We've signed our first two film converters, and both need the same thing: a battery rail transfer cart with powered V roller conveyors on top, to shuttle heavy rolls between the lines at the two ends of a track. It carries two rolls, one behind the other, 5 t each, so 10 t in all, and must be able to load one while the other stays put. Rolls are 600 mm to 1.6 m in diameter and 2 to 2.8 m long, and move on and off lengthwise.

Some things are fixed. The track is 24 kg/m rail with 1,200 mm between the inner faces of the heads. The station conveyors slope 20 degrees a side, and their faces meet 1,490 mm above the rail heads, give or take 5. The cart has to fit in 8 m by 2 m, keep 40 mm clear above the rail heads (wheel flanges apart), and weigh no more than 9 t empty, because the halls have 10 t cranes. Loaded, I want at least 15 m/min on the track, 10 m/min for a roll on the conveyors, and an emergency stop within 0.3 m that doesn't throw the roll. One charge should last an eight-hour shift with the cart moving half the time. The halls are dusty, 5 to 35 °C. Operators drive it walking alongside or from the station. Stops to ISO 13850, and no finger traps at rollers or chains (EN 619, ISO 13857).

We expect to build about 20 a year. The first two must be working at the customers' within five months, and we have little to spend before they pay. Aim for a build cost under €45,000 each.

# The design

**What two rolls do to the cart**

A 5 t roll weighs 49 kN. In a V of 20 degrees a side it presses on each bed with 49 / (2 cos 20°) = 26 kN. In transfer, two rollers of a bed share that. When the roll tips over the last roller, that one takes it all.

The same moment is the worst for the wheels. The last roller lies 3,527 mm from the cart's middle and the wheels 2,375 mm. With an 8 t cart and the other roll aboard, the near axle carries 4 + 6.2 + 0.5 = 10.7 t, or 52 kN a wheel. The cart can't tip: 5 t × 1.15 m stands against 8 t × 2.375 m.

**Two short beds on one long frame**

One 7 m conveyor would be simpler, but both rolls would then move together. I use two stands in tandem, each with its own pair of beds and drives. The last roller of one stand is 705 mm from the first of the next, so a roll needs half its length to exceed that. The shortest has 1,000 mm.

The frame is two box girders under a 10 mm deck, with 15 mm webs and 20 mm bottom flanges. Each wheel runs between the two webs of its girder, with a bearing box under each web. A wheel overhung from one side would double the axle's bending and twist the girder. As drawn, the axle sees 26 kN × 135 mm = 3.5 kN m, or 31 MPa at its 105 mm wheel seat before the keyway. The girder is weakest just outboard of the wheels, where windows for nuts leave 243 mm of web. The tipping roll gives about 25 kN m there, or 85 MPa on the webs alone, against 235 for S235.

**Square wheels without a big milling machine**

A welded frame 7 m long isn't true enough for wheel bearings. Machining the seats after welding needs a very large machine and costs money on every cart. Instead, shim packs of 1 to 9 mm lie above and behind each box, and slotted holes let it move 4 mm each way. The top packs bring all four wheels to bear and the back packs set them square.

The boxes are sand-cast ductile iron and the wheels cast 42CrMo4, with a 350 mm tread. Their patterns are the only real tooling.

**One motor for travel**

A motor at each driven wheel would need two reducers and matched speeds. I use one 2.2 kW, 48 V gear motor with a hollow output. A cross shaft through it drives both near wheels over gear couplings, which take up what the shims leave.

Starting at 0.1 m/s² takes about 3.6 kN, including rolling resistance and the rotor, or 630 N m at the axle. The motor gives 14.5 × 79.5 × 0.9, or just over 1,030 N m, at 20 m/min.

**Rollers that may carry a roll alone**

Nine rollers a bed stand 397 mm apart. Each is an 89 × 17 mm S355 tube on a fixed 30 mm C45 axle. A small roll lies close to the low end. With 26 kN there, the axle has at most 210 MPa under the low bearing, which carries 25.6 kN. The C45 must be quenched and tempered, to yield at 430 MPa; normalised, it has 305, a margin under 1.5. A plain ball bearing of this bore has a static rating of only 11.2 kN, so that end gets a spherical roller bearing rated 60 kN. The high end keeps the ball bearing: a 1.6 m roll puts 8.6 kN on it.

Drum motors in every roller would mean 36 of them. Instead one 0.55 kW gear motor a bed drives two rollers by chain, and loops pass the drive on. Rolling resistance of 3 % is 780 N, or 35 N m; the unit gives 100 N m. The chain then pulls 2 kN, an eleventh of its breaking load.

The rollers' high ends lie in open slots of a 15 mm S355 rail, so a roller drops in from above and the bed's width needs no close tolerance.

**Holding the V up**

Each stand has three cross frames of 120 × 60 mm tube, with braces between them. Under a tipping roll, the end frame carries about 56 kN, mostly on the middle of its upper beam. Two struts at 40 degrees take it down, with 56 / (2 sin 40°) = 44 kN each. They are narrower than the beam's face, so they try to dent it; the beams therefore have 8 mm walls where the posts have 5.

**Power, cables and stopping**

Four 12 V, 200 Ah lead-acid blocks sit in a tray between the girders under a flush hatch. The sealed cabinet hangs under the near end, 55 mm above the rail heads. Cables run through holes in the cross beams and in conduits, dip under the battery tray to reach the far half, and rise through the deck at each stand.

Operators use a pendant, kept in a pocket on the girder, or radio. Two stop channels run through every stop button, the radio (bridged while the selector is at pendant) and the charging socket to a safety relay. It drops both contactors, all drive enables and the brakes. Restart needs the green button, then a fresh key press.

The travel brake gives 16 × 79.5 / 0.175 = 7.3 kN at the rails. With 1.2 kN of rolling resistance, that slows 18 t, and a rotor that acts like another 6 t, at 0.35 m/s². From 20 m/min the cart stops in 0.19 m, including 0.1 s of delay. The roll pushes with 1.8 kN, and its two roller brakes hold 6.7 kN.

**Made twenty a year**

Plate parts are laser-cut and folded, sections are sawn, and the frames are welded. This needs no dies and lets the first carts change cheaply. Frames are painted after welding. Roller tubes, heads and axles are turned; the sprocket teeth are milled and hardened. Motors, reducers, couplings, bearings, chains and electrical modules are bought.

**Putting it together, and getting back in**

The chassis is welded upside down on its deck, turned and painted. Wheel sets and drive go in from below and are shimmed. Stands drop between lugs, are shimmed and bolted; the beds follow complete and are levelled on shims.

In service, the chain covers and drive housings come off by undoing a few M5 screws. A jack screw tightens the drive chain. Each axle box is greased in place. The hatch comes away in three panels of 17 kg.

**Check against the brief**

- Payload 10 t: met by calculation for strength with tempered roller axles, but not yet for fatigue at the struts' weld toes. Load test to follow.
- Rolls: met. The V takes 520 to 1,800 mm in diameter, and first to last roller is 3,175 mm, for 600 to 1,600 and up to 2,800. One roll can move while the other's own drives stay braked.
- Track: met, with 5 mm of play at each flange in the 1,200 mm.
- Station height: met. The faces meet at 1,492 mm, within 1,485 to 1,495, and shims trim that.
- Envelope: met, 7.21 × 1.80 m of 8 × 2, without the screens and light curtains.
- Clearance: met, 50 mm under the girder heels and reducer, or 46 with the thinnest shims, against 40.
- Mass: about 8 t estimated, without the screens and light curtains; to be weighed with them.
- Speeds: met, 20 and 13.5 m/min against 15 and 10.
- Stop: 0.19 m calculated; to be tested.
- Shift: about 3 kWh needed (0.4 kW at the rails, 70 % efficiency, 4 h, plus controls) of 9.6 kWh, or about 7.7 at 5 °C; to be tested.
- Dust and heat: bearings and cabinet are sealed. 145 W should warm the cabinet by 22 K, so 57 °C inside on the hottest day; to be tested. Every module must be rated for that, and no rating is specified yet.
- Driving on foot: met, by pendant, with about 2 m of lead coiled in its pocket. From the station: by radio, to be tested once a transmitter is chosen for the cart's receiver.
- Guards and stops: 3.5 mm from nip strip to end roller, 4 mm behind the chain covers. A trap remains where a moving roll meets the rollers, so that target is missed there; hold-to-run keys only reduce the risk. Before release, the cart must get fixed screens along both sides, within the 8 m by 2 m, that keep arms out, close the gap to the station and unbolt for service. A light curtain at each end must stop the rollers, and may be bridged only at the end that is docked. The near end's stop button is only 230 mm above the rail heads, where ISO 13850 asks for 600, so that end needs a station like the far one. The radio's transmitter needs a place to be put away while its stop is bridged. Stop circuit to be tested.
- Five months: not yet shown; the castings decide, so the foundry's dates are needed first.
- €45,000: not costed, and the screens and light curtains add to it. All must be priced before release, as must the patterns, which we pay for up front. Shims instead of machining, one travel motor, four roller drives and cut-and-folded plate serve it.

One weak spot I don't accept: the struts' weld toes, estimated at a little over 200 MPa, which I want strain-gauged. Under a 5 t roll the usual margin is 1.5. S235 would allow only 235 / 1.5 = 157 MPa, so beams and struts are S355, which allows 355 / 1.5 = 237 MPa. Fatigue, which the better steel doesn't help, has to be worked out before release. The model still lacks the screens, the light curtains, the near end's stop station and the transmitter's place.

Weak spots I accept: the high roller bearings, with a static margin of only 1.3 at 1.6 m; and the chains between rollers, which have fixed centres and are replaced when worn.

design.py (build123d, millimetres) builds the pieces and their assembly, and ends with product, the parts list, where each made piece names the folder of its shop programs. Its other words: bodies: what moves as one, the first standing still; joins: how the copies of a body hold; joints: a tree, each at 0 in the pose drawn; couples: gears, screws, belts and cables; rolls: how it runs on the floor; cables: drawn only; order: each copy with the way it comes from, and how far; show: about six seconds of the product at work; along: threaded on before the wire is fixed; carries: the load of its use; yearly: how many are made in a year; spec: the ratings, loads, sizes and flows of such a product; drives: what moves each axis; tools: tool points with their payload. Part 1 of 5:

FILE: design.py
"""Battery rail transfer cart, 10 t, with two V roller conveyors. X across the track, Y along it, the cabinet at -Y."""

import math
from functools import cache

from build123d import *


M5_HOLE, M6_HOLE, M8_HOLE, M10_HOLE, M16_HOLE, M20_HOLE = 5.5, 6.6, 9, 11, 17.5, 22  # ISO 273, medium
PITCH = {5: 0.8, 6: 1, 8: 1.25, 10: 1.5, 12: 1.75, 16: 2, 20: 2.5}  # ISO 261, coarse
WASHER = {10: (10.7, 16.6, 2.5), 12: (13, 19.5, 2.5), 16: (17, 25.4, 3.4), 20: (21.4, 30.7, 3.4)}  # wedge-lock pairs, DIN 25201: bore, outside, thickness
WIDE_WASHER = {10: (10.7, 21, 2.5), 20: (21.4, 39, 3.4)}  # the same, over a slot
HEAVY_WASHER = {10: (10.5, 28, 4), 12: (13, 35, 5), 16: (17, 45, 6)}  # DIN 6340, over a wide hole
WELD_NUT = {8: (14, 6.5, 0.9), 10: (17, 8, 1.2), 16: (24, 13, 1.8)}  # DIN 929: across flats, height, and that of its pilot
PILOT_HOLE = {8: 10.5, 10: 12.5, 16: 18.8}  # DIN 929
CAPTIVE_WASHER, CAPTIVE_L, FLOAT_HOLE = (15, 1), 12, 9  # M5 screws of the chain guards, ISO 10644: their washer, their length, and a hole that leaves 2 each way

# ---------------------------------------------------------------- chassis
DECK_L, DECK_W, DECK_T = 7000, 1800, 10
DECK_Z = 690  # above the wheel flanges, 665 above the rail
UNDER_Z = DECK_Z - DECK_T
END_T = 15
INSIDE_Y = DECK_L / 2 - END_T
SKIRT = (120, 55, 7)  # channel: height, flange, wall
SKIRT_Z = UNDER_Z - SKIRT[0]
GIRDER_X, FLANGE_W = 635, 370  # middle of each box girder, and its bottom flanges
WEB_OFF, WEB_T = 130, 15  # each web stands over an axle box
WEB_OUT, WEB_IN = GIRDER_X + WEB_OFF + WEB_T / 2, GIRDER_X - WEB_OFF - WEB_T / 2
SEAT_Z, SEAT_T = 355, 20  # the axle boxes bear on seat and back plates
SHIM_T, ALIGN = 5, 4  # shim packs over and behind each box, and over the reducer, are made up from 1 to 9 thick; the slots give as much each way
CORNER_Y = 2220
BACK_Y = CORNER_Y - SEAT_T
BELLY_Z, BELLY_T, BELLY_R = 115, 20, 40
HEEL_Z, HEEL_FLAT, HEEL_RUN = 75, 100, 150
WHEEL_SLOT, SEAT_SLOT_L, HEEL_SLOT_L = 150, 350, 40
WINDOW_W, WINDOW_H = 64, 62  # room for a nut in each web
WEB_HOLE_D, WEB_HOLE_Y, WEB_HOLE_Z = 50, 3410, 610  # cable way
CUTOUT_TOP_W, CUTOUT_FOOT_W, CUTOUT_Z = 780, 920, 530
BUFFER_HOLE_D, BUFFER_HOLE_X, BUFFER_HOLE_Z = 14, (630, 710), 510
RIB_T, RIB_TOP_X, RIB_FOOT_X, RIB_PITCH, RIB_LAST = 12, 875, 800, 670, 1930
RIB_Y = (-RIB_LAST, *[k * RIB_PITCH for k in range(-2, 3)], RIB_LAST)
STIFFENER_Y, STIFFENER_TOP_X, STIFFENER_FOOT_X = (2660, 3110), 850, 815
GUSSET_L, GUSSET_W, GUSSET_Z = 110, 45, (180, 255, 335)
SPLICE_Y = RIB_Y[-2]  # the webs are butt-welded behind a rib, the deck at its middle
CROSS = (250, 82, 11)  # channel
CROSS_FIRST, CROSS_PITCH = 280, 880
CROSS_Y = [CROSS_FIRST + k * CROSS_PITCH for k in range(4)]
LANE_D, LANE_X, LANE_Z = 50, (60, 125, 190), 635  # cable ways in the cross beams
CONDUIT, CONDUIT_OUT, BUSH_L = (48.3, 3.2), 7, 12  # it stands out of its first and last cross beam
CONDUIT_L, BATTERY_CONDUIT_L = [CROSS_Y[-1] + CROSS[2] - first + 2 * CONDUIT_OUT for first in (CROSS_Y[1], CROSS_Y[0])]
BYPASS_END, BYPASS_LEG, BYPASS_ANGLE, BYPASS_R = 1080, 160, 30, 200  # the leads to the far half pass under the battery tray
DECK_RIB_H, DECK_RIB_X = 120, (-300, 0, 300)
HATCH_W, HATCH_L, HATCH_R, HATCH_GAP = 990, 670, 8, 2  # flush battery hatch
HATCH_PITCH, HATCH_GRIP = 329, (130, 80, 26, 2)  # three panels of 17 kg, each with a closed grip: length, width, depth, sheet
HATCH_X = (-HATCH_PITCH, 0, HATCH_PITCH)
HATCH_SCREW_Y, M10_SINK = 310, 22.4  # ISO 10642
TRAY_T, TRAY_R, TRAY_Z, TRAY_H = 6, 8, 370, 210
CHOCK, CHOCK_Z = (980, 30, 10), 405  # along both walls of the tray
BYPASS_DROP = LANE_Z - TRAY_Z + CONDUIT[0] / 2
HANGER, HANGER_L, HANGER_HOLES, HANGER_HOLE_X = (160, 65, 8), 220, 140, 36  # channel
POCKET_Y, POCKET_Z, POCKET_L, POCKET_H, POCKET_D, POCKET_T = -1690, 155, 320, 180, 70, 3
RING_Y, RING_Z = 1790, 510  # lifting rings
LUG_W, LUG_H, LUG_T, LUG_BOLT_Z = 70, 58, 20, 30
LUG_GAP, LUG_HOLE, LUG_LEAD = 4, 24, 5  # a stand drops in with this gap at each lug, which a shim then fills; the hole leaves as much to each side
RISER_X, RISER_Y, RISER_D = 420, -560, 56  # where a stand's cables pass the deck

# ---------------------------------------------------------------- wheel sets
TREAD_R, WHEEL_R = 175, 200  # single flange, for 24 kg/m rail at 1200 gauge
RIM_W, WHEEL_FLANGE_T, RIM_IN_R = 120, 20, 148
FLANK_ANGLE, ROOT_R, RIM_CHAMFER = 10, 10, 3  # the flange's root clears the rail head's R13
HUB_R, HUB_W, WHEEL_WEB_T, WHEEL_DRAFT, WHEEL_FILLET = 85, 130, 30, 6, 10
WHEEL_BORE, WHEEL_PRESS = 105, 0.08  # H7/s6
AXLE_Z = WHEEL_R
BOX_TOP, BOX_BACK, BOX_DROP = SEAT_Z - SHIM_T - AXLE_Z, 150, AXLE_Z - HEEL_Z
WHEEL_Y = CORNER_Y + SHIM_T + BOX_BACK
BOX_W, BOX_R, BOX_TOE, BOX_FOOT_T, BOX_WEB_T, BOX_FILLET, BOX_DRAFT = 110, 103, 180, 25, 26, 6, 1.5
BOX_STOCK = 4  # on the casting's machined faces
BOX_FACE = 100  # the cap's seat, measured from the side toward the wheel
STUD_X, BACK_BOLT_Y, BACK_BOLT_Z = 148, (-70, 95), 88
CLAMP_HOLE, BOX_CLAMPS, WHEEL_CLAMPS = 7, ((-98, 98), (-70, 104), (-104, -90), (-82, -98), (76, 104), (100, 104), (100, 80)), (230, 8)  # the castings are screwed down through these to be milled
BEARING = (90, 160, 40)  # spherical roller bearing 22218
BEARING_Z, BOX_ROOM_D, BOX_LIP_D, BOX_LIP_Z = 40, 146, 112, 20
SEAL, CAP_SEAL = (100, 125, 12), (75, 95, 10)  # DIN 3760
CLIP_GROOVE_D, CLIP_T, CLIP_GROOVE_W = 86.5, 3, 3.15  # DIN 471 - 90
CAP_D, CAP_T, CAP_BOSS_D, CAP_BOSS_H, CAP_PCD, CAP_SCREWS, CAP_THREAD_L, CAP_PLAY = 206, 10, 150, 8, 184, 4, 18, 0.1
NIPPLE_AT, NIPPLE_THREAD = (0, -57), (8, 1, 5.5)  # grease nipple DIN 71412 in each cap: diameter, pitch, length
END_PLAY = 0.2  # between cap and bearing, so that the cap seats on its flange
COLLAR_D, COLLAR_W = 120, 8
LAND_END = WHEEL_SLOT / 2 + BEARING_Z
JOURNAL_END = LAND_END + BEARING[2] + 10
JOURNAL_D = BEARING[0] + 0.02  # m6
WHEEL_KEY, DRIVE_KEY, LONG_KEY = (28, 16, 100, 10, 6.4), (20, 12, 63, 7.5, 4.9), (20, 12, 125, 7.5, 4.9)  # DIN 6885: width, height, length, depth in shaft and hub
SPROCKET_KEY = (8, 7, 32, 4, 3.3)

GUARD_BAR_W, GUARD_SCREW_Z, CLINCH_HOLE = 28, (45, 80), 8.7  # the bar that carries a coupling's guard is welded beside a deck rib
COUPLING_X = DECK_RIB_X[2] + (RIB_T + GUARD_BAR_W) / 2
SHAFT_D, SHAFT_GAP, COUPLING_PRESS = 70, 3, 0.06  # H7/r6
HOLLOW_BORE, HOLLOW_PLAY = 75, 0.04  # the cross shaft slides into the reducer
COUPLING_L, COUPLING_HUB_D, COUPLING_SLEEVE_D, COUPLING_D, COUPLING_T, COUPLING_PCD, COUPLING_BOLTS = 80, 100, 126, 180, 15, 154, 4
SHAFT_END, SHAFT_SHOULDER = COUPLING_X - SHAFT_GAP, COUPLING_X - COUPLING_L
GUARD_W, GUARD_L, GUARD_T, GUARD_NOTCH = 172, 200, 2, 94  # two shells round each coupling; their notches clear the shafts wherever the shims put these
STUB_END, STUB_SHOULDER = GIRDER_X - COUPLING_X - SHAFT_GAP, GIRDER_X - COUPLING_X - COUPLING_L
KEY_IN = 39  # from a shaft's end to the middle of its key
REDUCER_X, REDUCER_W, REDUCER_R, REDUCER_WALL, HOLLOW_D = 50, 170, 125, 16, 105
STAGES = ((105, 21), (66, 15), (47, 13))  # pitch radii of wheel and pinion, output first
STAGE_Z = ((150, 50), (110, 35), (78, 25))  # where each stage lies, and its width
STAGE_Y = [sum(map(sum, STAGES[:k])) for k in range(4)]
TRAVEL_RATIO = math.prod(wheel / pinion for wheel, pinion in STAGES)
MOTOR_D, MOTOR_L, MOTOR_FLANGE_T, COWL_D, MOTOR_TAIL = 200, 330, 14, 220, 480
BRAKE_D, BRAKE_L = 128, 48
MOUNT_Y, MOUNT_W, MOUNT_L, MOUNT_T, MOUNT_R = STAGE_Y[3] / 2, 240, 720, 20, 40  # the reducer's hanger
MOUNT_BOLTS, REDUCER_FOOT_T = (130, 570), 20  # across and along

# ---------------------------------------------------------------- stands
STAND_Y, BAY = 1940, 1385
POST = (60, 120, 5, 10)  # rectangular tube: across, along, wall, corner
POST_X = 655
BEAM = (*POST[:2], 8, 12)  # hot-finished tube, EN 10210; the struts bear on the middle of its wide face, so its wall is thicker
LOWER_BEAM_Z, UPPER_BEAM_Z = 790, 1320
STRUT, STRUT_ANGLE, STRUT_TOP_X = (30, 60, 3, 5), 40, 30
BRACE, BRACE_ANGLE, BRACE_X, BRACE_Z, RAIL_Z = (60, 40, 5), 18, 645, 1140, 935  # angle section; heights of its heel
PAD_W, PAD_L, PAD_T, PAD_HOLES = 116, 220, 15, 176
PAD_UPHILL = 18  # from the post's middle to the pad's: it reaches under the axle rail
PAD_HOLE, PAD_BOLT_OFF, PAD_SHIM = 18, 14, 2  # a bed shifts 4 each way and is levelled by shims; its nuts lie downhill of the chains
PAD_DROP = PAD_T + PAD_SHIM
DIAPHRAGM_Y, DIAPHRAGM_HOLE = (-RIB_LAST, -SPLICE_Y, BAY - STAND_Y, 0, STAND_Y - BAY, SPLICE_Y, RIB_LAST), 120  # in the girders, one under every post
BEAM_L, SPAN = 2 * POST_X - POST[0], BAY - POST[1]
STRUT_L = (UPPER_BEAM_Z - LOWER_BEAM_Z - POST[0]) / math.sin(math.radians(STRUT_ANGLE))
BRACE_L = SPAN / math.cos(math.radians(BRACE_ANGLE))

# ---------------------------------------------------------------- roller beds: S runs up the slope from the middle, N stands square to it
SLOPE, BED_X, BED_Z = 20, 72, 1405
COS, SIN = math.cos(math.radians(SLOPE)), math.sin(math.radians(SLOPE))
BED_L, BED_W, FRAME_T, FRAME_R = 3320, 690, 5, 5
FRAME_L = BED_L - 2 * FRAME_T
INNER = (120, 50, 6)  # channel
TROUGH_S, TROUGH_H = 555, 156
RAIL_T, RAIL_H, RAIL_LEAD = 15, 115, 3  # the trough's outer wall is a plate on edge, which carries the rollers' high ends and stands on the pads
RAIL_S = BED_W - RAIL_T
INNER_PAD_S = 36
OUTER_PAD_S = (POST_X - BED_X - PAD_DROP * SIN) / COS
INNER_BOLT_S, OUTER_BOLT_S = INNER_PAD_S - PAD_BOLT_OFF, OUTER_PAD_S - PAD_BOLT_OFF
STUB_X = BED_X + INNER_PAD_S * COS + PAD_DROP * SIN
POST_H = BED_Z + OUTER_PAD_S * SIN - PAD_DROP * COS - DECK_Z
STUB_H = BED_Z + INNER_PAD_S * SIN - PAD_DROP * COS - UPPER_BEAM_Z - POST[0] / 2
CHAIN_PITCH, CHAIN_ROLLER, CHAIN_INSIDE, CHAIN_W, CHAIN_H = 15.875, 10.16, 9.65, 16.6, 14  # ISO 606 10B-1
TEETH, TOOTH_W, TEETH_D, GAP_R, GAP_FLARE = 20, 9, 109, 5.25, 28
RELIEF_W, RELIEF_H = 2, 7  # ISO 606 side relief of the teeth
PITCH_R = CHAIN_PITCH / 2 / math.sin(math.pi / TEETH)
ROLLERS, ROLLER_LINKS, DRIVE_LINKS, DRIVEN = 9, 25, 24.5, 5  # links between two rollers and down to the motor; the first roller that it drives
ROLLER_PITCH = ROLLER_LINKS * CHAIN_PITCH
ROLLER_Y = [(k - ROLLERS // 2) * ROLLER_PITCH for k in range(ROLLERS)]
# A 5 t roll presses on each bed with 26 kN: 13 kN on each of two rollers in transfer, and all of it on the last if it tips over that.
# The smallest roll lies over the low bearing; the largest puts 40 % on the high one, and so on the axle rail.
# At 26 kN the tube's wall has 100 MPa, the axle 210 (C45), the low bearing a static safety of 2.3, and the high one 10 kN.
# The rail (S355) has 180 MPa at most in the roots of its slots, and the pads 110.
ROLLER_D, ROLLER_WALL, ROLLER_N, NOTCH_W = 89, 17, 85, 95
ROLL_D = 1800  # the largest roll
ROLL_S = ((ROLLER_N + (ROLLER_D + ROLL_D) / 2) * SIN - BED_X) / COS
LOW_BEARING, HIGH_BEARING = (30, 62, 25), (30, 62, 16)  # sealed 22206 and 6206, static ratings 60 and 11.2 kN
ROLLER_AXLE_D, AXLE_THREAD_L = LOW_BEARING[0] - 0.02, 24  # g6
AXLE_HOLE, AXLE_SPIGOT, AXLE_SLOT = 25, (24.8, INNER[2] - 0.5), 30.5  # the axle's spigot sits in the inner frame, its other end lies in a slot of the axle rail
AXLE_S = (INNER[1] - AXLE_SPIGOT[1], BED_W - 2)
ROLLER_AXLE_L = AXLE_S[1] - AXLE_S[0]
ROLLER_CLIP, ROLLER_FLOAT = (28.6, 1.5, 1.6), 1.5  # DIN 471 - 30: groove, thickness, groove's width; the roller floats between its two clips
BEARING_SEAT = LOW_BEARING[1] - 0.02  # M7, in the tube and in the head
HEAD_BORE, HEAD_SPIGOT, HEAD_PLAY = 54, 15, 0.1
HEAD_HUB_D, HEAD_HUB_L, HEAD_L = 80, 43, 65  # a roller's only weld lies under the cover, 30 from the hardened teeth and 49 from the nearer bearing seat
TUBE_SEAT = (70, HEAD_SPIGOT + 1)  # the tube is bored for the head's spigot, which backs the weld
GROOVE_DEPTH, GROOVE_ANGLE = 7.5, 60  # the weld fills a V over a root face of 2
GROOVE_RUN = GROOVE_DEPTH * math.tan(math.radians(GROOVE_ANGLE / 2))
ROW_AT = (30, TOOTH_W / 2)  # the two rows of teeth, from the head's outer face
LOW_FACE, HIGH_FACE = INNER[1] + 5, RAIL_S - 12
TUBE_L = HIGH_FACE - HEAD_L - LOW_FACE
CLIP_S = (LOW_FACE - ROLLER_CLIP[1], HIGH_FACE + ROLLER_FLOAT + ROLLER_CLIP[1])  # the clips' outer faces
ROW_S = [HIGH_FACE - row for row in ROW_AT]
DRIVE_Y = ROLLER_Y[DRIVEN] + ROLLER_PITCH / 2
DRIVE_DROP = math.sqrt((DRIVE_LINKS * CHAIN_PITCH) ** 2 - (ROLLER_PITCH / 2) ** 2)
DRIVE_N = ROLLER_N - DRIVE_DROP
CHAIN_WINDOW, CHAIN_WINDOW_Y = (34, 70), 208
TIE, TIE_Y = (30, 40, 2.5, 4), [k * ROLLER_PITCH for k in (-2.5, -0.5, 0.5, 2.5)]
TIE_L, TIE_N, VENT_D = TROUGH_S - INNER[1], 27, 6
END_DROP, END_FLANGE, END_BOLT_N = 10, 85, (38, 85)
NIP_W, NIP_S = 30, (52, 545)  # a strip behind each end member leaves 3.5 to the last roller (EN 619)
CLEAT_W, CLEAT_N, CLEAT_T, CLEAT_HOLE = 60, (15, 108), 8, 32
COVER_T, COVER_SKIRT, COVER_LIP, COVER_END = 4, 95, 28, 38
COVER_N, COVER_PLAY = TROUGH_H + COVER_T, 4  # it rests on the trough's wall, with this play at the lip and at both ends
COVER_L = FRAME_L + 2 * (COVER_PLAY + COVER_T)
ARCH_W, OIL_UPHILL = 116, 5  # the lip reaches down round each roller and shuts its notch; oil falls plumb onto the chains
STRAP_W, STRAP_N, STRAP_SCREW_N, STRAP_Y = 30, (15, 110), 30, (-1475, -560, 560, 1475)
STRAP_T, STRAP_FLOAT = 4, 5  # no fingertip enters the gap that the straps leave behind the skirt (ISO 13857); their slots give 5 each way
COVER_S = (TROUGH_S - COVER_PLAY - COVER_T, BED_W + STRAP_T + COVER_T)
COVER_W = COVER_S[1] - COVER_S[0]
NOTICE = (1050, 80, 1)
HOUSING_S, HOUSING_L, HOUSING_H, HOUSING_W, HOUSING_T = 680, 560, 555, 500, 2
HOUSING_SCREW_S, HOUSING_SCREW_N = (530, 655), (-55, -120)
HOUSING_PLAY, HOUSING_GAP = 5, 3  # it slides on with this play across and under the trough, and is then drawn to one cheek and up to the motor plate
CHEEK_EDGE, FLOOR_SCREWS = 15, 400
GEAR_S, SLIDE, SLIDE_BOLTS = 575, (240, 210, 12), (200, 160)  # the gear motor sits on a slide, which a screw pushes down to tighten the chain
SLACKEN, TIGHTEN = 5, 25  # the slide's travel from where it is drawn: 43 of chain, or 2.9 %
PLATE_S, PLATE_T, PLATE_THREAD_L = GEAR_S + SLIDE[2], 10, 13
JACK_NUT, JACK_GAP, JACK_L, JACK_HOLE = (17, 30), 10, 60, 12  # long nut DIN 6334 M10; the key reaches the screw through the trough
JACK_S, JACK_N = PLATE_S - JACK_NUT[0] / 2, DRIVE_N + SLIDE[1] / 2
GEAR_FLANGE_D, GEAR_FLANGE_T, GEAR_PCD, GEAR_SPIGOT, GEAR_PLAY = 200, 12, 165, (130, 3.5), 0.4  # face flange IEC 60072 FT165, tapped M10
GEAR_SHAFT_D, GEAR_SHAFT_L = 30, 65
GEAR_D, GEAR_L, ROLLER_MOTOR_D, ROLLER_MOTOR_L, ROLLER_RATIO = 150, 230, 165, 380, 30
SPROCKET_HUB_D, SPROCKET_L, SET_SCREW_AT = 60, 35, 19

# ---------------------------------------------------------------- electrics
CABINET_W, CABINET_H, CABINET_D, CABINET_T, DOOR_D, DOOR_Y = 600, 440, 272, 2, 12, -3410
DOOR_GAP, DOOR_LAND, DOOR_FRAME_T = 2, 17, 4  # a frame welded on the cabinet's mouth is the land for the door's seal
DOOR_SEAL, DOOR_SEAL_IN = (10, 15), 5  # width and free height, squeezed by 3; its distance from the door's edge
LINER, LINER_HOLE, LINER_LOCK_HOLE = (530, 376, 20), 50, 34  # a pan welded inside the door closes it to a box, which doesn't twist; its holes pass the devices and their nuts
CABINET_TOP = UNDER_Z - HANGER[0]
CABINET_Z, CABINET_Y = CABINET_TOP - CABINET_H / 2, DOOR_Y + DOOR_D + DOOR_GAP + DOOR_FRAME_T + CABINET_D
CABINET_BOLT_X, HANGER_Y = 260, CABINET_Y - CABINET_D / 2
PANEL_HOLE, BUTTON_X, BUTTON_Y, LOCK_Y, LOCK_HOLE = 22.3, (-200, -100, 0), (65, -45), 160, 19.2  # IEC 60947 22 mm holes
LOCK_GRIP, LOCK_CAM, CAM_W, CAM_T, CATCH = 30, 38, 19, 4, (22, 28, 3)
RAMP_X, RAMP_L, RAMP_ANGLE = -2, 24, 12  # the cam runs up the catch's ramp, and draws in a door that is 3 ajar
HINGE_D, HINGE_L, HINGE_Y, HINGE_OFF, HINGE_BACK, DOOR_SWING = 10, 50, 150, 5.5, 6, 118
HINGE_PIN, HINGE_FOOT = (6, 18, 3), 7  # the headed pin is driven in after the door is hung, so the door can't lift off: diameter, depth, head
SWITCH_Y, SIDE_Z = -30, 215  # main switch, on the cabinet's right side
SOCKET, SOCKET_Y, SOCKET_Z, SOCKET_SCREWS, SOCKET_PAD = (80, 80, 30), -3280, 470, 60, 120  # charge socket, on the outside of the right girder
AERIAL_AT, AERIAL_H = (440, -3060), 190  # quarter-wave whip on the deck
PANEL, PANEL_Y, PANEL_SCREWS, STANDOFF_H = (560, 380, 5), -10, (530, 360), 15  # the mounting plate passes under the lock's catch
PANEL_Z = CABINET_T + STANDOFF_H + PANEL[2]
ENTRY, ENTRY_Z, ENTRY_SLOT, ENTRY_SCREWS, ENTRY_PITCH = (450, 50, 10), 50, (416, 22), 434, 16.5  # cable entry
MODULE_EAR = 7  # from a module's side to its screw
# The cables that enter the cabinet, from left to right, with their diameters. Each field cable drops 96 straight from its grommet into its own way of the strip
FIELD_CABLES = {"dock 1": 6, "reader": 6, "scanner 1": 6, "dock 3": 6, "far stop": 7, "scanner 2": 6, "alarm 2": 7, "dock 4": 6,
                "brake": 7, "motor A1": 11, "motor A2": 11, "battery +": 13, "battery -": 13, "rollers 3": 12, "rollers 4": 12, "eye 3": 12, "eye 4": 12,
                "rollers 1": 12, "rollers 2": 12, "eye 1": 12, "eye 2": 12, "dock 2": 6, "charge": 14, "alarm 1": 7}
ENTRY_CABLES = {**FIELD_CABLES, "aerial": 5}
ENTRY_X = {name: (k - len(ENTRY_CABLES) // 2) * ENTRY_PITCH for k, name in enumerate(ENTRY_CABLES)}
STRIP_WAYS, WAY_DEPTH = ("door stop", "pendant stop", *FIELD_CABLES, "radio stop", "spare", "stop chain"), 14
STRIP_Y, POWER_Y, CONTROL_Y = 100, -5, -140  # the three rows on the mounting plate
MODULES = {  # width, height, depth and places on the mounting plate
    "Terminal strip": ((len(STRIP_WAYS) * ENTRY_PITCH, 44, 50), [(0, STRIP_Y)]),
    "Main fuse": ((70, 100, 45), [(-237, POWER_Y)]),
    "Main contactor": ((50, 100, 75), [(-169, POWER_Y), (-83, POWER_Y)]),
    "Precharge resistor": ((20, 100, 30), [(-126, POWER_Y)]),
    "Traction controller": ((150, 120, 60), [(25, POWER_Y)]),
    "Roller driver": ((35, 120, 80), [(125 + 43 * k, POWER_Y) for k in range(4)]),
    "Converter": ((110, 80, 45), [(-217, CONTROL_Y)]),
    "PLC": ((140, 90, 62), [(-86, CONTROL_Y)]),
    "Safety relay": ((45, 90, 100), [(12, CONTROL_Y)]),
    "Brake relay": ((45, 70, 75), [(63, CONTROL_Y)]),
    "Radio receiver": ((80, 80, 40), [(131, CONTROL_Y)]),
    "Branch fuses": ((96, 80, 45), [(225, CONTROL_Y)]),
}
TERMINALS = {  # what each module's terminals are for, from left to right
    "Terminal strip": STRIP_WAYS,
    "Main fuse": ("battery", "charge", "in", "control", "out"),
    "Main contactor": ("in", "coil", "mirror", "out"),
    "Precharge resistor": ("in", "out"),
    "Traction controller": ("+", "-", "A1", "A2", "brake", "enable", "signals"),
    "Roller driver": ("supply", "enable", "signals", "motor"),
    "Converter": ("+", "24 V", "-"),
    "PLC": ("24 V", "field", "delay out", "delay in", "controller", "safety", "green", "red", "amber", "pendant", "selector", "rollers 1", "rollers 2", "rollers 3", "rollers 4", "radio"),
    "Safety relay": ("PLC", "stop chain", "coils", "reset", "feedback", "enable"),
    "Brake relay": ("travel in", "travel out", "rollers", "coil"),
    "Radio receiver": ("signals", "stop", "aerial"),
    "Branch fuses": ("+", "-", "rollers 1", "rollers 2", "rollers 3", "rollers 4"),
}
BATTERY, BATTERY_PITCH, POLE_Y, POLE_H = (238, 522, 218), 248, 200, 18  # 12 V 200 Ah
POLE_D, POLE_FUSE, POLE_COVER, POLE_LUG = 24, (60, 36, 30), (36, 24), 34
BATTERY_TOP = TRAY_Z + TRAY_T + BATTERY[2]
HOLD_L, HOLD_Y, HOLD_ROD_L = 960, 110, 300  # two bars hold the blocks down and stand 36 over the poles' covers; their rods pass between the blocks
HOLD_RODS = [(sx * BATTERY_PITCH, sy * HOLD_Y) for sy in (-1, 1) for sx in (-1, 1)]
DOCK, DOCK_X, DOCK_Y, DOCK_SCREWS, DOCK_FOOT = (40, 200, 95), 830, 3330, 150, 8
SCANNER, SCANNER_Z, SCANNER_SCREWS = (80, 66, 26), 645, 60
SHELF, SHELF_X, SHELF_Z, SHELF_SCREWS = (200, 48, 40, 5), -180, 548, 160  # length, reach, height, sheet
READER, READER_X, READER_SCREWS, READER_LEAD = (100, 32, 28), 20, 76, (-68, 600)
STATION, STATION_X, STATION_Z, STATION_SCREWS = (72, 72, 55), -830, 635, 50  # far stop button, at the corner and 610 above the rail
ALARM_X = 385
EYE_BASE, EYE_SCREWS, EYE_REACH, EYE_L = (60, 50, 28), 40, 245, 60
PENDANT, PENDANT_TURNS, HANK_H = (80, 50, 220), 6, 130  # its spare lead is coiled in the pocket
KEY_X, KEY_Z, PENDANT_STOP_Z = 18, (50, 95, 140), 198  # a pair of keys each for travel and the two conveyors

STANDS = (-STAND_Y, STAND_Y)
CORNERS = [(sx, sy) for sy in (-1, 1) for sx in (-1, 1)]  # near left, near right, far left, far right
ON, UNDER = (Align.CENTER, Align.CENTER, Align.MIN), (Align.CENTER, Align.CENTER, Align.MAX)


# ================================================================ sections that several pieces share
def outline(points, plane=Plane.XY):
    """A polygon, whichever way round its corners are given."""
    area = sum(a[0] * b[1] - b[0] * a[1] for a, b in zip(points, [*points[1:], points[0]]))
    with BuildSketch(plane) as sketch:
        Polygon(*(points if area > 0 else points[::-1]), align=None)
    return sketch.sketch


def round_corner(sketch, point, radius):
    fillet(sketch.vertices().sort_by_distance((*point, 0))[0], radius)


def folded(line, t, r, plane=Plane.XY):
    """The section of a folded sheet, from its middle line, thickness and inside radius."""
    points = [Vector(*p) for p in line]
    ways = [(b - a).normalized() for a, b in zip(points, points[1:])]
    normals = [Vector(-w.Y, w.X) for w in (ways[0], *ways, ways[-1])]
    mitres = [(a + b) * (t / 2 / (1 + a.dot(b))) for a, b in zip(normals, normals[1:])]
    left, right = [[tuple(p + m * side)[:2] for p, m in zip(points, mitres)] for side in (1, -1)]
    with BuildSketch(plane) as sketch:
        Polygon(*right, *left[::-1], align=None)
        for k in range(1, len(points) - 1):
            inside, outside = (left, right) if ways[k - 1].cross(ways[k]).Z > 0 else (right, left)
            round_corner(sketch, inside[k], r)
            round_corner(sketch, outside[k], r + t)
    return sketch.sketch


def tray(w, h, t, depth):
    """A sheet tray on z = 0, with four flanges; the bend radius is t."""
    x, y, corner = (w - t) / 2, (h - t) / 2, 0.3
    with BuildPart() as part:
        extrude(folded([(-x, depth), (-x, t / 2), (x, t / 2), (x, depth)], t, t, Plane.XZ), h / 2 - 2 * t, both=True)
        extrude(folded([(-y, depth), (-y, t / 2), (y, t / 2), (y, depth)], t, t, Plane.YZ), w / 2 - 2 * t, both=True)
        with Locations((-x, 0, 2 * t), (x, 0, 2 * t)):  # the flanges reach on to meet at the corners
            Box(t, h - 2 * (t + corner), depth - 2 * t, align=ON)
        with Locations((0, -y, 2 * t), (0, y, 2 * t)):
            Box(w - 2 * (t + corner), t, depth - 2 * t, align=ON)
    return part.part


def shim(length, w, t, slots, d):
    """A pack of leaves, drawn as one. Its slots are open toward -y, so that it slips past the loosened bolts."""
    with BuildPart() as pack:
        with BuildSketch():
            Rectangle(length, w)
            with Locations(*[(x, y - w) for x, y in slots]):
                SlotCenterToCenter(2 * w, d, rotation=90, mode=Mode.SUBTRACT)
        extrude(amount=t)
    return pack.part


def tube_section(w, h, wall, r):
    with BuildSketch() as sketch:
        RectangleRounded(w, h, r)
        RectangleRounded(w - 2 * wall, h - 2 * wall, r - wall, mode=Mode.SUBTRACT)
    return sketch.sketch


def channel_section(w, h, wall):
    """Its back lies along x, and the flanges point to +y."""
    with BuildSketch() as sketch:
        Rectangle(w, h, align=(Align.CENTER, Align.MIN))
        with Locations((0, wall)):
            Rectangle(w - 2 * wall, h, align=(Align.CENTER, Align.MIN), mode=Mode.SUBTRACT)
    return sketch.sketch


def angle_section(w, h, wall):
    return outline([(0, 0), (w, 0), (w, wall), (wall, wall), (wall, h), (0, h)])


def mitre(z, angle):
    """The plane of a saw cut through the axis at z, rising toward +x."""
    return Plane((0, 0, z), z_dir=(-math.sin(math.radians(angle)), 0, math.cos(math.radians(angle))))


def key_section(key, x, z):
    """A parallel key that lies along z, seen from +x."""
    with BuildSketch(Plane((x, 0, z), x_dir=(0, 0, 1), z_dir=(1, 0, 0))) as sketch:
        SlotOverall(key[2], key[0])
    return sketch.sketch


def keyed_bore(d, key, plane=Plane.XY):
    with BuildSketch(plane) as sketch:
        Circle(d / 2)
        Rectangle(d / 2 + key[4], key[0], align=(Align.MIN, Align.CENTER))
    return sketch.sketch


def bore(d, origin, way, depth):
    """A hole from a face inward, for the part that is being built."""
    with Locations(Plane(origin, z_dir=way)):
        Cylinder(d / 2, depth, align=ON, mode=Mode.SUBTRACT)


def tap_drill(d):
    return round(d - PITCH[d], 1)


def tapped(d, origin, way, depth):
    """A blind thread, with the tap drill's hole beyond it."""
    bore(d, origin, way, depth)
    bore(tap_drill(d), origin, way, depth + 3 * PITCH[d])


def pair(distance):
    return (-distance / 2, distance / 2)


def on_circle(d, count, start=45):
    return [(d / 2 * math.cos(a), d / 2 * math.sin(a)) for a in (math.radians(start + k * 360 / count) for k in range(count))]


# ================================================================ chassis
HATCH_SCREWS = [(0, y) for y in pair(2 * HATCH_SCREW_Y)]


def deck_threads(end):
    return [(x, end * DOCK_Y + y) for x in pair(2 * DOCK_X) for y in pair(DOCK_SCREWS)]


def deck_half(end):
    with BuildPart() as deck:
        with BuildSketch():
            with Locations((0, end * DECK_L / 4)):
                Rectangle(DECK_W, DECK_L / 2)
            RectangleRounded(HATCH_W, HATCH_L, HATCH_R, mode=Mode.SUBTRACT)
            with Locations((RISER_X, end * STAND_Y + RISER_Y)):
                Circle(RISER_D / 2, mode=Mode.SUBTRACT)
            with Locations(*[(x, end * DOCK_Y) for x in pair(2 * DOCK_X)]):  # sensor leads
                Circle(8, mode=Mode.SUBTRACT)
            with Locations(*deck_threads(end)):
                Circle(3, mode=Mode.SUBTRACT)
            if end < 0:
                with Locations(AERIAL_AT):
                    Circle(6, mode=Mode.SUBTRACT)
        extrude(amount=DECK_T)
    return deck.part


def make_front_deck():
    return deck_half(-1)


def make_rear_deck():
    return deck_half(1)


def make_hatch():
    """One of three panels; the gaps between them vent the battery."""
    length, w, _, t = HATCH_GRIP
    with BuildPart() as hatch:
        with BuildSketch():
            RectangleRounded(HATCH_PITCH - HATCH_GAP, HATCH_L - 2 * HATCH_GAP, HATCH_R - HATCH_GAP)
            RectangleRounded(length - 2 * t, w - 2 * t, 12, mode=Mode.SUBTRACT)
        extrude(amount=DECK_T)
        with Locations(*[(x, y, DECK_T) for x, y in HATCH_SCREWS]):
            CounterSinkHole(M10_HOLE / 2, M10_SINK / 2, counter_sink_angle=90)
    return hatch.part


def make_hatch_grip():
    """A closed dish with a bow; its flange lies under the panel, on z = 0."""
    length, w, depth, t = HATCH_GRIP
    with BuildPart() as grip:
        for out, deep, mode in ((8, t, Mode.ADD), (0, depth, Mode.ADD), (-t, depth - t, Mode.SUBTRACT)):
            with BuildSketch():
                RectangleRounded(length + 2 * out, w + 2 * out, 12 + t + out)
            extrude(amount=-deep, mode=mode)
        extrude(folded([(-55, t - depth), (-55, 5), (55, 5), (55, t - depth)], 6, 6, Plane.XZ), 7, both=True)
    return grip.part


def belly_line():
    heel, belly = HEEL_Z + BELLY_T / 2, BELLY_Z + BELLY_T / 2
    half = [(BACK_Y - HEEL_FLAT - HEEL_RUN, belly), (BACK_Y - HEEL_FLAT, heel), (BACK_Y, heel)]
    return [(-y, z) for y, z in half[::-1]] + half


def make_belly_flange():
    with BuildPart() as flange:
        extrude(folded(belly_line(), BELLY_T, BELLY_R), FLANGE_W / 2, both=True)
        with Locations((-BACK_Y, HEEL_Z, 0), (BACK_Y, HEEL_Z, 0)):  # room for the wheels
            Box(2 * HEEL_SLOT_L, 4 * BELLY_T, WHEEL_SLOT, mode=Mode.SUBTRACT)
    return flange.part


def make_girder_web():
    with BuildPart() as web:
        with BuildSketch():
            with Locations((0, UNDER_Z)):
                Rectangle(2 * SPLICE_Y, UNDER_Z - BELLY_Z - BELLY_T, align=(Align.CENTER, Align.MAX))
        extrude(amount=WEB_T / 2, both=True)
    return web.part


def make_girder_end():
    """The web from the splice to the end plate, stepped up over the wheel."""
    seat, heel = SEAT_Z + SEAT_T, belly_line()[3:]
    with BuildPart() as web:
        with BuildSketch():
            add(outline([(SPLICE_Y, UNDER_Z), (SPLICE_Y, heel[0][1]), *heel, (BACK_Y, seat), (INSIDE_Y, seat), (INSIDE_Y, UNDER_Z)]))
            add(folded(belly_line(), BELLY_T, BELLY_R), mode=Mode.SUBTRACT)
            with Locations((WHEEL_Y + STUD_X, seat)):
                RectangleRounded(WINDOW_W, 2 * WINDOW_H, 16, mode=Mode.SUBTRACT)
            with Locations((WEB_HOLE_Y, WEB_HOLE_Z)):
                Circle(WEB_HOLE_D / 2, mode=Mode.SUBTRACT)
        extrude(amount=WEB_T / 2, both=True)
    return web.part


def make_seat_plate():
    with BuildPart() as plate:
        with BuildSketch():
            Rectangle(FLANGE_W, INSIDE_Y - BACK_Y, align=(Align.CENTER, Align.MIN))
            RectangleRounded(WHEEL_SLOT, 2 * SEAT_SLOT_L, 20, mode=Mode.SUBTRACT)
            with Locations(*[(x, WHEEL_Y + STUD_X - BACK_Y) for x in pair(2 * WEB_OFF)]):
                SlotCenterToCenter(2 * ALIGN, M20_HOLE, rotation=90, mode=Mode.SUBTRACT)
        extrude(amount=SEAT_T)
    return plate.part


def make_back_plate():
    with BuildPart() as plate:
        with BuildSketch():
            with Locations((0, -BOX_DROP)):
                Rectangle(BOX_W, SEAT_Z - HEEL_Z, align=Align.MIN)
            with Locations(*[(BACK_BOLT_Z, y) for y in BACK_BOLT_Y]):
                SlotCenterToCenter(2 * ALIGN, M20_HOLE, rotation=90, mode=Mode.SUBTRACT)
        extrude(amount=SEAT_T / 2, both=True)
    return plate.part


END_HOLES = [(sx * x, BUFFER_HOLE_Z) for sx in (-1, 1) for x in BUFFER_HOLE_X] + [(0, SCANNER_Z)]  # for buffers, and for the obstacle sensor's lead
SCANNER_THREADS = [(x, SCANNER_Z) for x in pair(SCANNER_SCREWS)]
SHELF_THREADS = [(SHELF_X + x, SHELF_Z + SHELF[2] - 12) for x in pair(SHELF_SCREWS)]
STATION_THREADS = [(-STATION_X + x, STATION_Z + x) for x in pair(STATION_SCREWS)]


def end_plate(threads, leads):
    half = [(CUTOUT_TOP_W / 2, CUTOUT_Z), (CUTOUT_FOOT_W / 2, SEAT_Z), (GIRDER_X + FLANGE_W / 2, SEAT_Z), (DECK_W / 2, SKIRT_Z), (DECK_W / 2, UNDER_Z)]
    with BuildPart() as plate:
        with BuildSketch() as sketch:
            add(outline(half + [(-x, z) for x, z in half[::-1]]))
            for x in pair(CUTOUT_TOP_W):
                round_corner(sketch, (x, CUTOUT_Z), 15)
            with Locations(*END_HOLES, *leads):
                Circle(BUFFER_HOLE_D / 2, mode=Mode.SUBTRACT)
            with Locations(*SCANNER_THREADS, *threads):
                Circle(3, mode=Mode.SUBTRACT)
        extrude(amount=END_T)
    return plate.part


def make_front_plate():
    return end_plate(SHELF_THREADS, [READER_LEAD])


def make_rear_plate():
    return end_plate(STATION_THREADS, [])


def make_skirt():
    with BuildPart() as skirt:
        extrude(channel_section(*SKIRT), INSIDE_Y / 2, both=True)
    return skirt.part


def side_rib(top_x, foot_x, foot_z):
    """Stands on a bottom flange, against the web, and carries the skirt."""
    inside = DECK_W / 2 - SKIRT[1]
    with BuildPart() as rib:
        extrude(outline([(WEB_OUT, foot_z), (foot_x, foot_z), (top_x, SKIRT_Z), (inside, SKIRT_Z), (inside, UNDER_Z), (WEB_OUT, UNDER_Z)]), RIB_T / 2, both=True)
    return rib.part


def make_side_rib():
    return side_rib(RIB_TOP_X, RIB_FOOT_X, BELLY_Z + BELLY_T)


def make_stiffener():
    return side_rib(STIFFENER_TOP_X, STIFFENER_FOOT_X, SEAT_Z + SEAT_T)


def make_gusset():
    with BuildPart() as gusset:
        extrude(outline([(0, 0), (GUSSET_W, 0), (GUSSET_W, RIB_T), (RIB_T, GUSSET_L), (0, GUSSET_L)]), RIB_T / 2, both=True)
    return gusset.part


def diaphragm(foot_z):
    with BuildPart() as plate:
        with BuildSketch() as sketch:
            Rectangle(2 * WEB_OFF - WEB_T, UNDER_Z - foot_z)
            chamfer(sketch.vertices(), 20)  # clear of the long seams
            Circle(DIAPHRAGM_HOLE / 2, mode=Mode.SUBTRACT)
        extrude(amount=RIB_T / 2, both=True)
    return plate.part


def make_diaphragm():
    return diaphragm(BELLY_Z + BELLY_T)


def make_end_diaphragm():
    return diaphragm(SEAT_Z + SEAT_T)


LANES = [(LANE_Z - UNDER_Z + CROSS[0] / 2, 0, sx * x) for sx in (-1, 1) for x in LANE_X]
LEDGE_THREADS = [(CROSS[0] / 2, HATCH_SCREW_Y - CROSS_FIRST, z) for z in HATCH_X]


def cross_beam(threads):
    with BuildPart() as beam:
        extrude(channel_section(*CROSS), WEB_IN, both=True)
        for place in LANES:
            bore(LANE_D, place, (0, 1, 0), CROSS[2])
        for place in threads:
            bore(10, place, (-1, 0, 0), CROSS[2])
    return beam.part


def make_cross_beam():
    return cross_beam([])


def make_hatch_beam():
    return cross_beam(LEDGE_THREADS)


def make_deck_rib():
    """Reaches into one cross beam, and ends on the back of the next."""
    _, flange, wall = CROSS
    with BuildPart() as rib:
        extrude(outline([(wall, -DECK_RIB_H), (CROSS_PITCH, -DECK_RIB_H), (CROSS_PITCH, 0), (flange, 0), (flange, -wall), (wall, -wall)]), RIB_T / 2, both=True)
        with Locations(*[((abs(y + RISER_Y) - CROSS_FIRST) % CROSS_PITCH, LANE_Z - UNDER_Z) for y in STANDS]):  # the stands' cables pass
            Hole(LANE_D / 2)
    return rib.part


def conduit(length):
    with BuildPart() as tube:
        Cylinder(CONDUIT[0] / 2, length)
        Hole(CONDUIT[0] / 2 - CONDUIT[1])
    return tube.part


def make_conduit():
    return conduit(CONDUIT_L)


def make_battery_conduit():
    return conduit(BATTERY_CONDUIT_L)


def bypass_line():
    """The corners of its middle line, along y and up."""
    knee = BYPASS_END - BYPASS_LEG
    half = [(knee - BYPASS_DROP / math.tan(math.radians(BYPASS_ANGLE)), -BYPASS_DROP), (knee, 0), (BYPASS_END, 0)]
    return [(-y, z) for y, z in half[::-1]] + half


def make_bypass_conduit():
    with BuildPart() as tube:
        with BuildLine(Plane.YZ) as path:
            FilletPolyline(*bypass_line(), radius=BYPASS_R)
        with BuildSketch(Plane.XZ.offset(BYPASS_END)):
            Circle(CONDUIT[0] / 2)
            Circle(CONDUIT[0] / 2 - CONDUIT[1], mode=Mode.SUBTRACT)
        sweep(path=path.wire())
    return tube.part


def make_battery_tray():
    y = CROSS_FIRST - TRAY_T / 2
    with BuildPart() as part:
        extrude(folded([(-y, TRAY_H), (-y, TRAY_T / 2), (y, TRAY_T / 2), (y, TRAY_H)], TRAY_T, TRAY_R, Plane.YZ), WEB_IN - 2, both=True)
        with Locations(*[(x, 0) for x in pair(2 * BATTERY_PITCH)]):  # drains
            Hole(10)
        with Locations(*HOLD_RODS):
            Hole(PILOT_HOLE[8] / 2)
    return part.part


def make_battery_chock():
    with BuildPart() as chock:
        Box(*CHOCK, align=ON)
    return chock.part


SOCKET_THREADS = [(x, x) for x in pair(SOCKET_SCREWS)]


def make_socket_pad():
    with BuildPart() as pad:
        with BuildSketch():
            RectangleRounded(SOCKET_PAD, SOCKET_PAD, 8)
            with Locations(*SOCKET_THREADS):
                Circle(3, mode=Mode.SUBTRACT)
        extrude(amount=RIB_T)
    return pad.part


HANGER_THREADS = [(-HANGER[0] / 2, HANGER_HOLE_X, z) for z in pair(HANGER_HOLES)]


def make_hanger():
    with BuildPart() as hanger:
        extrude(channel_section(*HANGER), HANGER_L / 2, both=True)
        for place in HANGER_THREADS:
            bore(8, place, (1, 0, 0), HANGER[2])
    return hanger.part


MOUNT_THREADS = [(x, y) for x in pair(MOUNT_BOLTS[0]) for y in pair(MOUNT_BOLTS[1])]


def make_reducer_hanger():
    y, high = (MOUNT_L - MOUNT_T) / 2, UNDER_Z - SEAT_Z
    with BuildPart() as hanger:
        extrude(folded([(-y, high), (-y, MOUNT_T / 2), (y, MOUNT_T / 2), (y, high)], MOUNT_T, MOUNT_R, Plane.YZ), MOUNT_W / 2, both=True)
        with Locations(*MOUNT_THREADS):
            Hole(8)
        with BuildSketch(Plane.XZ):  # cable way
            with Locations((sum(LANE_X[1:]) / 2 - REDUCER_X - REDUCER_W / 2, LANE_Z - SEAT_Z)):
                SlotCenterToCenter(LANE_X[2] - LANE_X[1], LANE_D)
        extrude(amount=MOUNT_L, both=True, mode=Mode.SUBTRACT)
    return hanger.part


def make_pocket():
    x = (POCKET_L - POCKET_T) / 2
    with BuildPart() as pocket:
        extrude(folded([(-x, 0), (-x, POCKET_D - POCKET_T / 2), (x, POCKET_D - POCKET_T / 2), (x, 0)], POCKET_T, POCKET_T), POCKET_H, dir=(0, 0, 1))
    return pocket.part


def make_pocket_floor():
    with BuildPart() as floor:
        with BuildSketch() as sketch:
            Rectangle(POCKET_L - 2 * POCKET_T, POCKET_D - POCKET_T, align=(Align.CENTER, Align.MIN))
            chamfer(sketch.vertices(), 8)  # the corners drain
        extrude(amount=POCKET_T)
    return floor.part


def make_stand_lug():
    with BuildPart() as lug:
        with BuildSketch() as sketch:
            Rectangle(LUG_W, LUG_H, align=(Align.CENTER, Align.MIN))
            fillet(sketch.vertices().group_by(Axis.Y)[-1], 6)
            with Locations((0, LUG_BOLT_Z)):
                Circle(LUG_HOLE / 2, mode=Mode.SUBTRACT)
        extrude(amount=LUG_T)
        extrude(outline([(LUG_H - LUG_LEAD, 0), (LUG_H, 0), (LUG_H, LUG_LEAD)], Plane.YZ), LUG_W, both=True, mode=Mode.SUBTRACT)  # leads the post in
    return lug.part


STAND_SHIM_H = LUG_H - LUG_LEAD


def make_stand_shim():
    return shim(POST[0], STAND_SHIM_H, LUG_GAP, [(0, LUG_BOLT_Z - STAND_SHIM_H / 2)], M16_HOLE)


def make_lifting_ring():
    with BuildPart() as ring:
        with Locations((0, 0, 15)):
            with Locations((0, -35)):
                Torus(35, 9)
            Box(44, 40, 30)
    return ring.part


# ================================================================ wheel sets
def wheel_dish(side):
    """The hollow between hub and rim on one side of the web."""
    floor, top = side * WHEEL_WEB_T / 2, side * HUB_W
    lean = abs(top - floor) * math.tan(math.radians(WHEEL_DRAFT))
    with BuildSketch(Plane.XZ) as sketch:
        add(outline([(HUB_R, floor), (RIM_IN_R - 4, floor), (RIM_IN_R - 4 + lean, top), (HUB_R - lean, top)]))
        for r in (HUB_R, RIM_IN_R - 4):
            round_corner(sketch, (r, floor), WHEEL_FILLET)
    return sketch.sketch


FLANK = math.tan(math.radians(FLANK_ANGLE))
ROOT_Z = WHEEL_FLANGE_T - RIM_W / 2
TIP_Z = ROOT_Z - (WHEEL_R - TREAD_R) * FLANK

def make_wheel():
    rim, hub, middle, edge = RIM_W / 2, HUB_W / 2, (HUB_R + RIM_IN_R) / 2, RIM_CHAMFER
    run = edge / (1 - FLANK)
    with BuildPart() as wheel:
        with BuildSketch(Plane.XZ) as section:
            add(outline([(0, -hub), (middle, -hub), (middle, -rim), (WHEEL_R - edge, -rim), (WHEEL_R, edge - rim), (WHEEL_R, TIP_Z - edge), (WHEEL_R - run, TIP_Z + run * FLANK), (TREAD_R, ROOT_Z),
                         (TREAD_R, rim - edge), (TREAD_R - edge, rim), (middle, rim), (middle, hub), (0, hub)]))
            round_corner(section, (TREAD_R, ROOT_Z), ROOT_R)
        revolve(axis=Axis.Z)
        for side in (-1, 1):
            revolve(wheel_dish(side), Axis.Z, mode=Mode.SUBTRACT)
        Hole(WHEEL_BORE / 2)
        rounds = wheel.edges().filter_by(GeomType.CIRCLE)
        chamfer(rounds.filter_by(lambda e: abs(e.radius - WHEEL_BORE / 2) < 0.01), 1)
        Box(WHEEL_BORE / 2 + WHEEL_KEY[4], WHEEL_KEY[0], HUB_W, align=(Align.MIN, Align.CENTER, Align.CENTER), mode=Mode.SUBTRACT)  # keyway, DIN 6885
        with Locations(*on_circle(*WHEEL_CLAMPS)):
            Hole(CLAMP_HOLE / 2)
    return wheel.part


def axle_steps(driven):
    """Diameter and end of each step, from the collar outward and from the collar inward."""
    outward = [(WHEEL_BORE + WHEEL_PRESS, HUB_W / 2), (SEAL[0], LAND_END), (JOURNAL_D, JOURNAL_END)]
    inward = [(SEAL[0], LAND_END), (JOURNAL_D, JOURNAL_END)] + [(CAP_SEAL[0], STUB_SHOULDER), (SHAFT_D + COUPLING_PRESS, STUB_END)] * driven
    return outward, inward


def stepped(steps, start, lead=1):
    """Radius and place of the corners of a shaft's steps, each with a lead-in chamfer."""
    points = []
    for d, end in steps:
        points += [(d / 2, start), (d / 2, end - lead), (d / 2 - lead, end)]
        start = end
    return points


def axle(driven):
    outward, inward = axle_steps(driven)
    outer = stepped(outward, -HUB_W / 2)
    inner = [(r, -z) for r, z in stepped(inward, HUB_W / 2 + COLLAR_W)]
    collar = [(COLLAR_D / 2, inner[0][1]), (COLLAR_D / 2, outer[0][1])]
    with BuildPart() as shaft:
        revolve(outline([(0, inner[-1][1]), *inner[::-1], *collar, *outer, (0, outer[-1][1])], Plane.XZ), Axis.Z)
        for side in (-1, 1):  # circlip grooves
            a, b = side * (LAND_END + BEARING[2]), side * (LAND_END + BEARING[2] + CLIP_GROOVE_W)
            revolve(outline([(CLIP_GROOVE_D / 2, a), (JOURNAL_D, a), (JOURNAL_D, b), (CLIP_GROOVE_D / 2, b)], Plane.XZ), Axis.Z, mode=Mode.SUBTRACT)
        extrude(key_section(WHEEL_KEY, WHEEL_BORE / 2 - WHEEL_KEY[3], 0), WHEEL_KEY[1], mode=Mode.SUBTRACT)
        if driven:
            extrude(key_section(DRIVE_KEY, SHAFT_D / 2 - DRIVE_KEY[3], KEY_IN - STUB_END), DRIVE_KEY[1], mode=Mode.SUBTRACT)
    return shaft.part


def make_idle_axle():
    return axle(False)


def make_drive_axle():
    return axle(True)


SHAFT_STEPS = [(HOLLOW_BORE - HOLLOW_PLAY, SHAFT_SHOULDER), (SHAFT_D + COUPLING_PRESS, SHAFT_END)]
SHAFT_KEYS = [(DRIVE_KEY, SHAFT_D, KEY_IN - SHAFT_END), (DRIVE_KEY, SHAFT_D, SHAFT_END - KEY_IN), (LONG_KEY, HOLLOW_BORE, REDUCER_X + REDUCER_W / 2)]


def make_cross_shaft():
    half = [*stepped(SHAFT_STEPS, 0)[1:], (0, SHAFT_END)]
    with BuildPart() as shaft:
        revolve(outline([(r, -z) for r, z in half[::-1]] + half, Plane.XZ), Axis.Z)
        for key, d, z in SHAFT_KEYS:
            extrude(key_section(key, d / 2 - key[3], z), key[1], mode=Mode.SUBTRACT)
    return shaft.part


def drafted(inner, outer, low, high):
    """The section of a wall of the axle box, from inner to outer: it is thickest at the web, into which it is filleted, and thins toward low and high."""
    middle, lean, way = BOX_W / 2, math.tan(math.radians(BOX_DRAFT)), math.copysign(1, inner - outer)
    roots = [(inner, middle - BOX_WEB_T / 2), (inner, middle + BOX_WEB_T / 2)]
    toe = inner + way * (BOX_FILLET + 2)
    with BuildSketch() as sketch:
        add(outline([(outer, low), (inner - way * lean * (roots[0][1] - low), low), roots[0], (toe, roots[0][1]), (toe + way * lean * BOX_WEB_T / 2, middle), (toe, roots[1][1]), roots[1],
                     (inner - way * lean * (high - roots[1][1]), high), (outer, high)]))
        for root in roots:
            round_corner(sketch, root, BOX_FILLET)
    return sketch.sketch


@cache
def box_casting():
    """The corner-type axle box as cast, parted at its middle: a boss, and a web to two feet. The toe points to +x, the wheel lies at -z."""
    top, back, low, high = BOX_TOP + BOX_STOCK, -BOX_BACK - BOX_STOCK, -BOX_STOCK, BOX_W + BOX_STOCK
    under, heel, rim = BOX_TOP - BOX_FOOT_T, BOX_FOOT_T - BOX_BACK, BOX_R + 2 * BOX_FILLET
    with BuildPart() as casting:
        revolve(Plane.XZ * drafted(BOX_R + 1, 0, low, BOX_FACE + BOX_STOCK), Axis.Z)
        extrude(Plane.YZ.offset(back) * drafted(under, top, low, high), BOX_TOE - back, dir=(1, 0, 0))
        extrude(Plane.XZ.offset(BOX_DROP) * drafted(heel, back, low, high), BOX_DROP + top, dir=(0, 1, 0))
        with BuildSketch(Plane.XY.offset(BOX_W / 2)) as web:
            nooks, run = [(rim, under - BOX_FILLET - 1), (heel + BOX_FILLET + 1, -rim)], 2 * BOX_FILLET
            add(outline([(heel, under), (heel, -rim - run), (nooks[1][0], -rim - run), nooks[1], (0, -rim), (0, 0), (rim, 0), nooks[0], (rim + run, nooks[0][1]), (rim + run, under)]))
            for nook in nooks:
                round_corner(web, nook, BOX_FILLET + 2)
            Circle(rim)
        extrude(web.sketch, BOX_WEB_T / 2, both=True, taper=BOX_DRAFT)
        with BuildSketch(Plane.XY.offset(BOX_W / 2)) as corner:  # the radius between the feet
            with Locations((heel, under)):
                Rectangle(4 * BOX_FILLET, 4 * BOX_FILLET)
                with Locations((2 * BOX_FILLET + 1, -2 * BOX_FILLET - 1)):
                    Circle(2 * BOX_FILLET + 1.5, mode=Mode.SUBTRACT)
        extrude(corner.sketch, high - BOX_W / 2, both=True, taper=BOX_DRAFT)
        with BuildSketch(Plane.XY.offset(BOX_W / 2)) as ends:  # draft on the feet's outsides and ends
            add(outline([(back, -BOX_DROP), (BOX_TOE, -BOX_DROP), (BOX_TOE, top), (back, top)]))
        extrude(ends.sketch, BOX_W, both=True, taper=BOX_DRAFT, mode=Mode.INTERSECT)
    return casting.part


BOX_CAP_THREADS = on_circle(CAP_PCD, CAP_SCREWS)
BOX_BACK_THREADS = [(-BOX_BACK, y, BACK_BOLT_Z) for y in BACK_BOLT_Y]
BOX_STUD_THREAD = (STUD_X, BOX_TOP, BOX_W / 2)
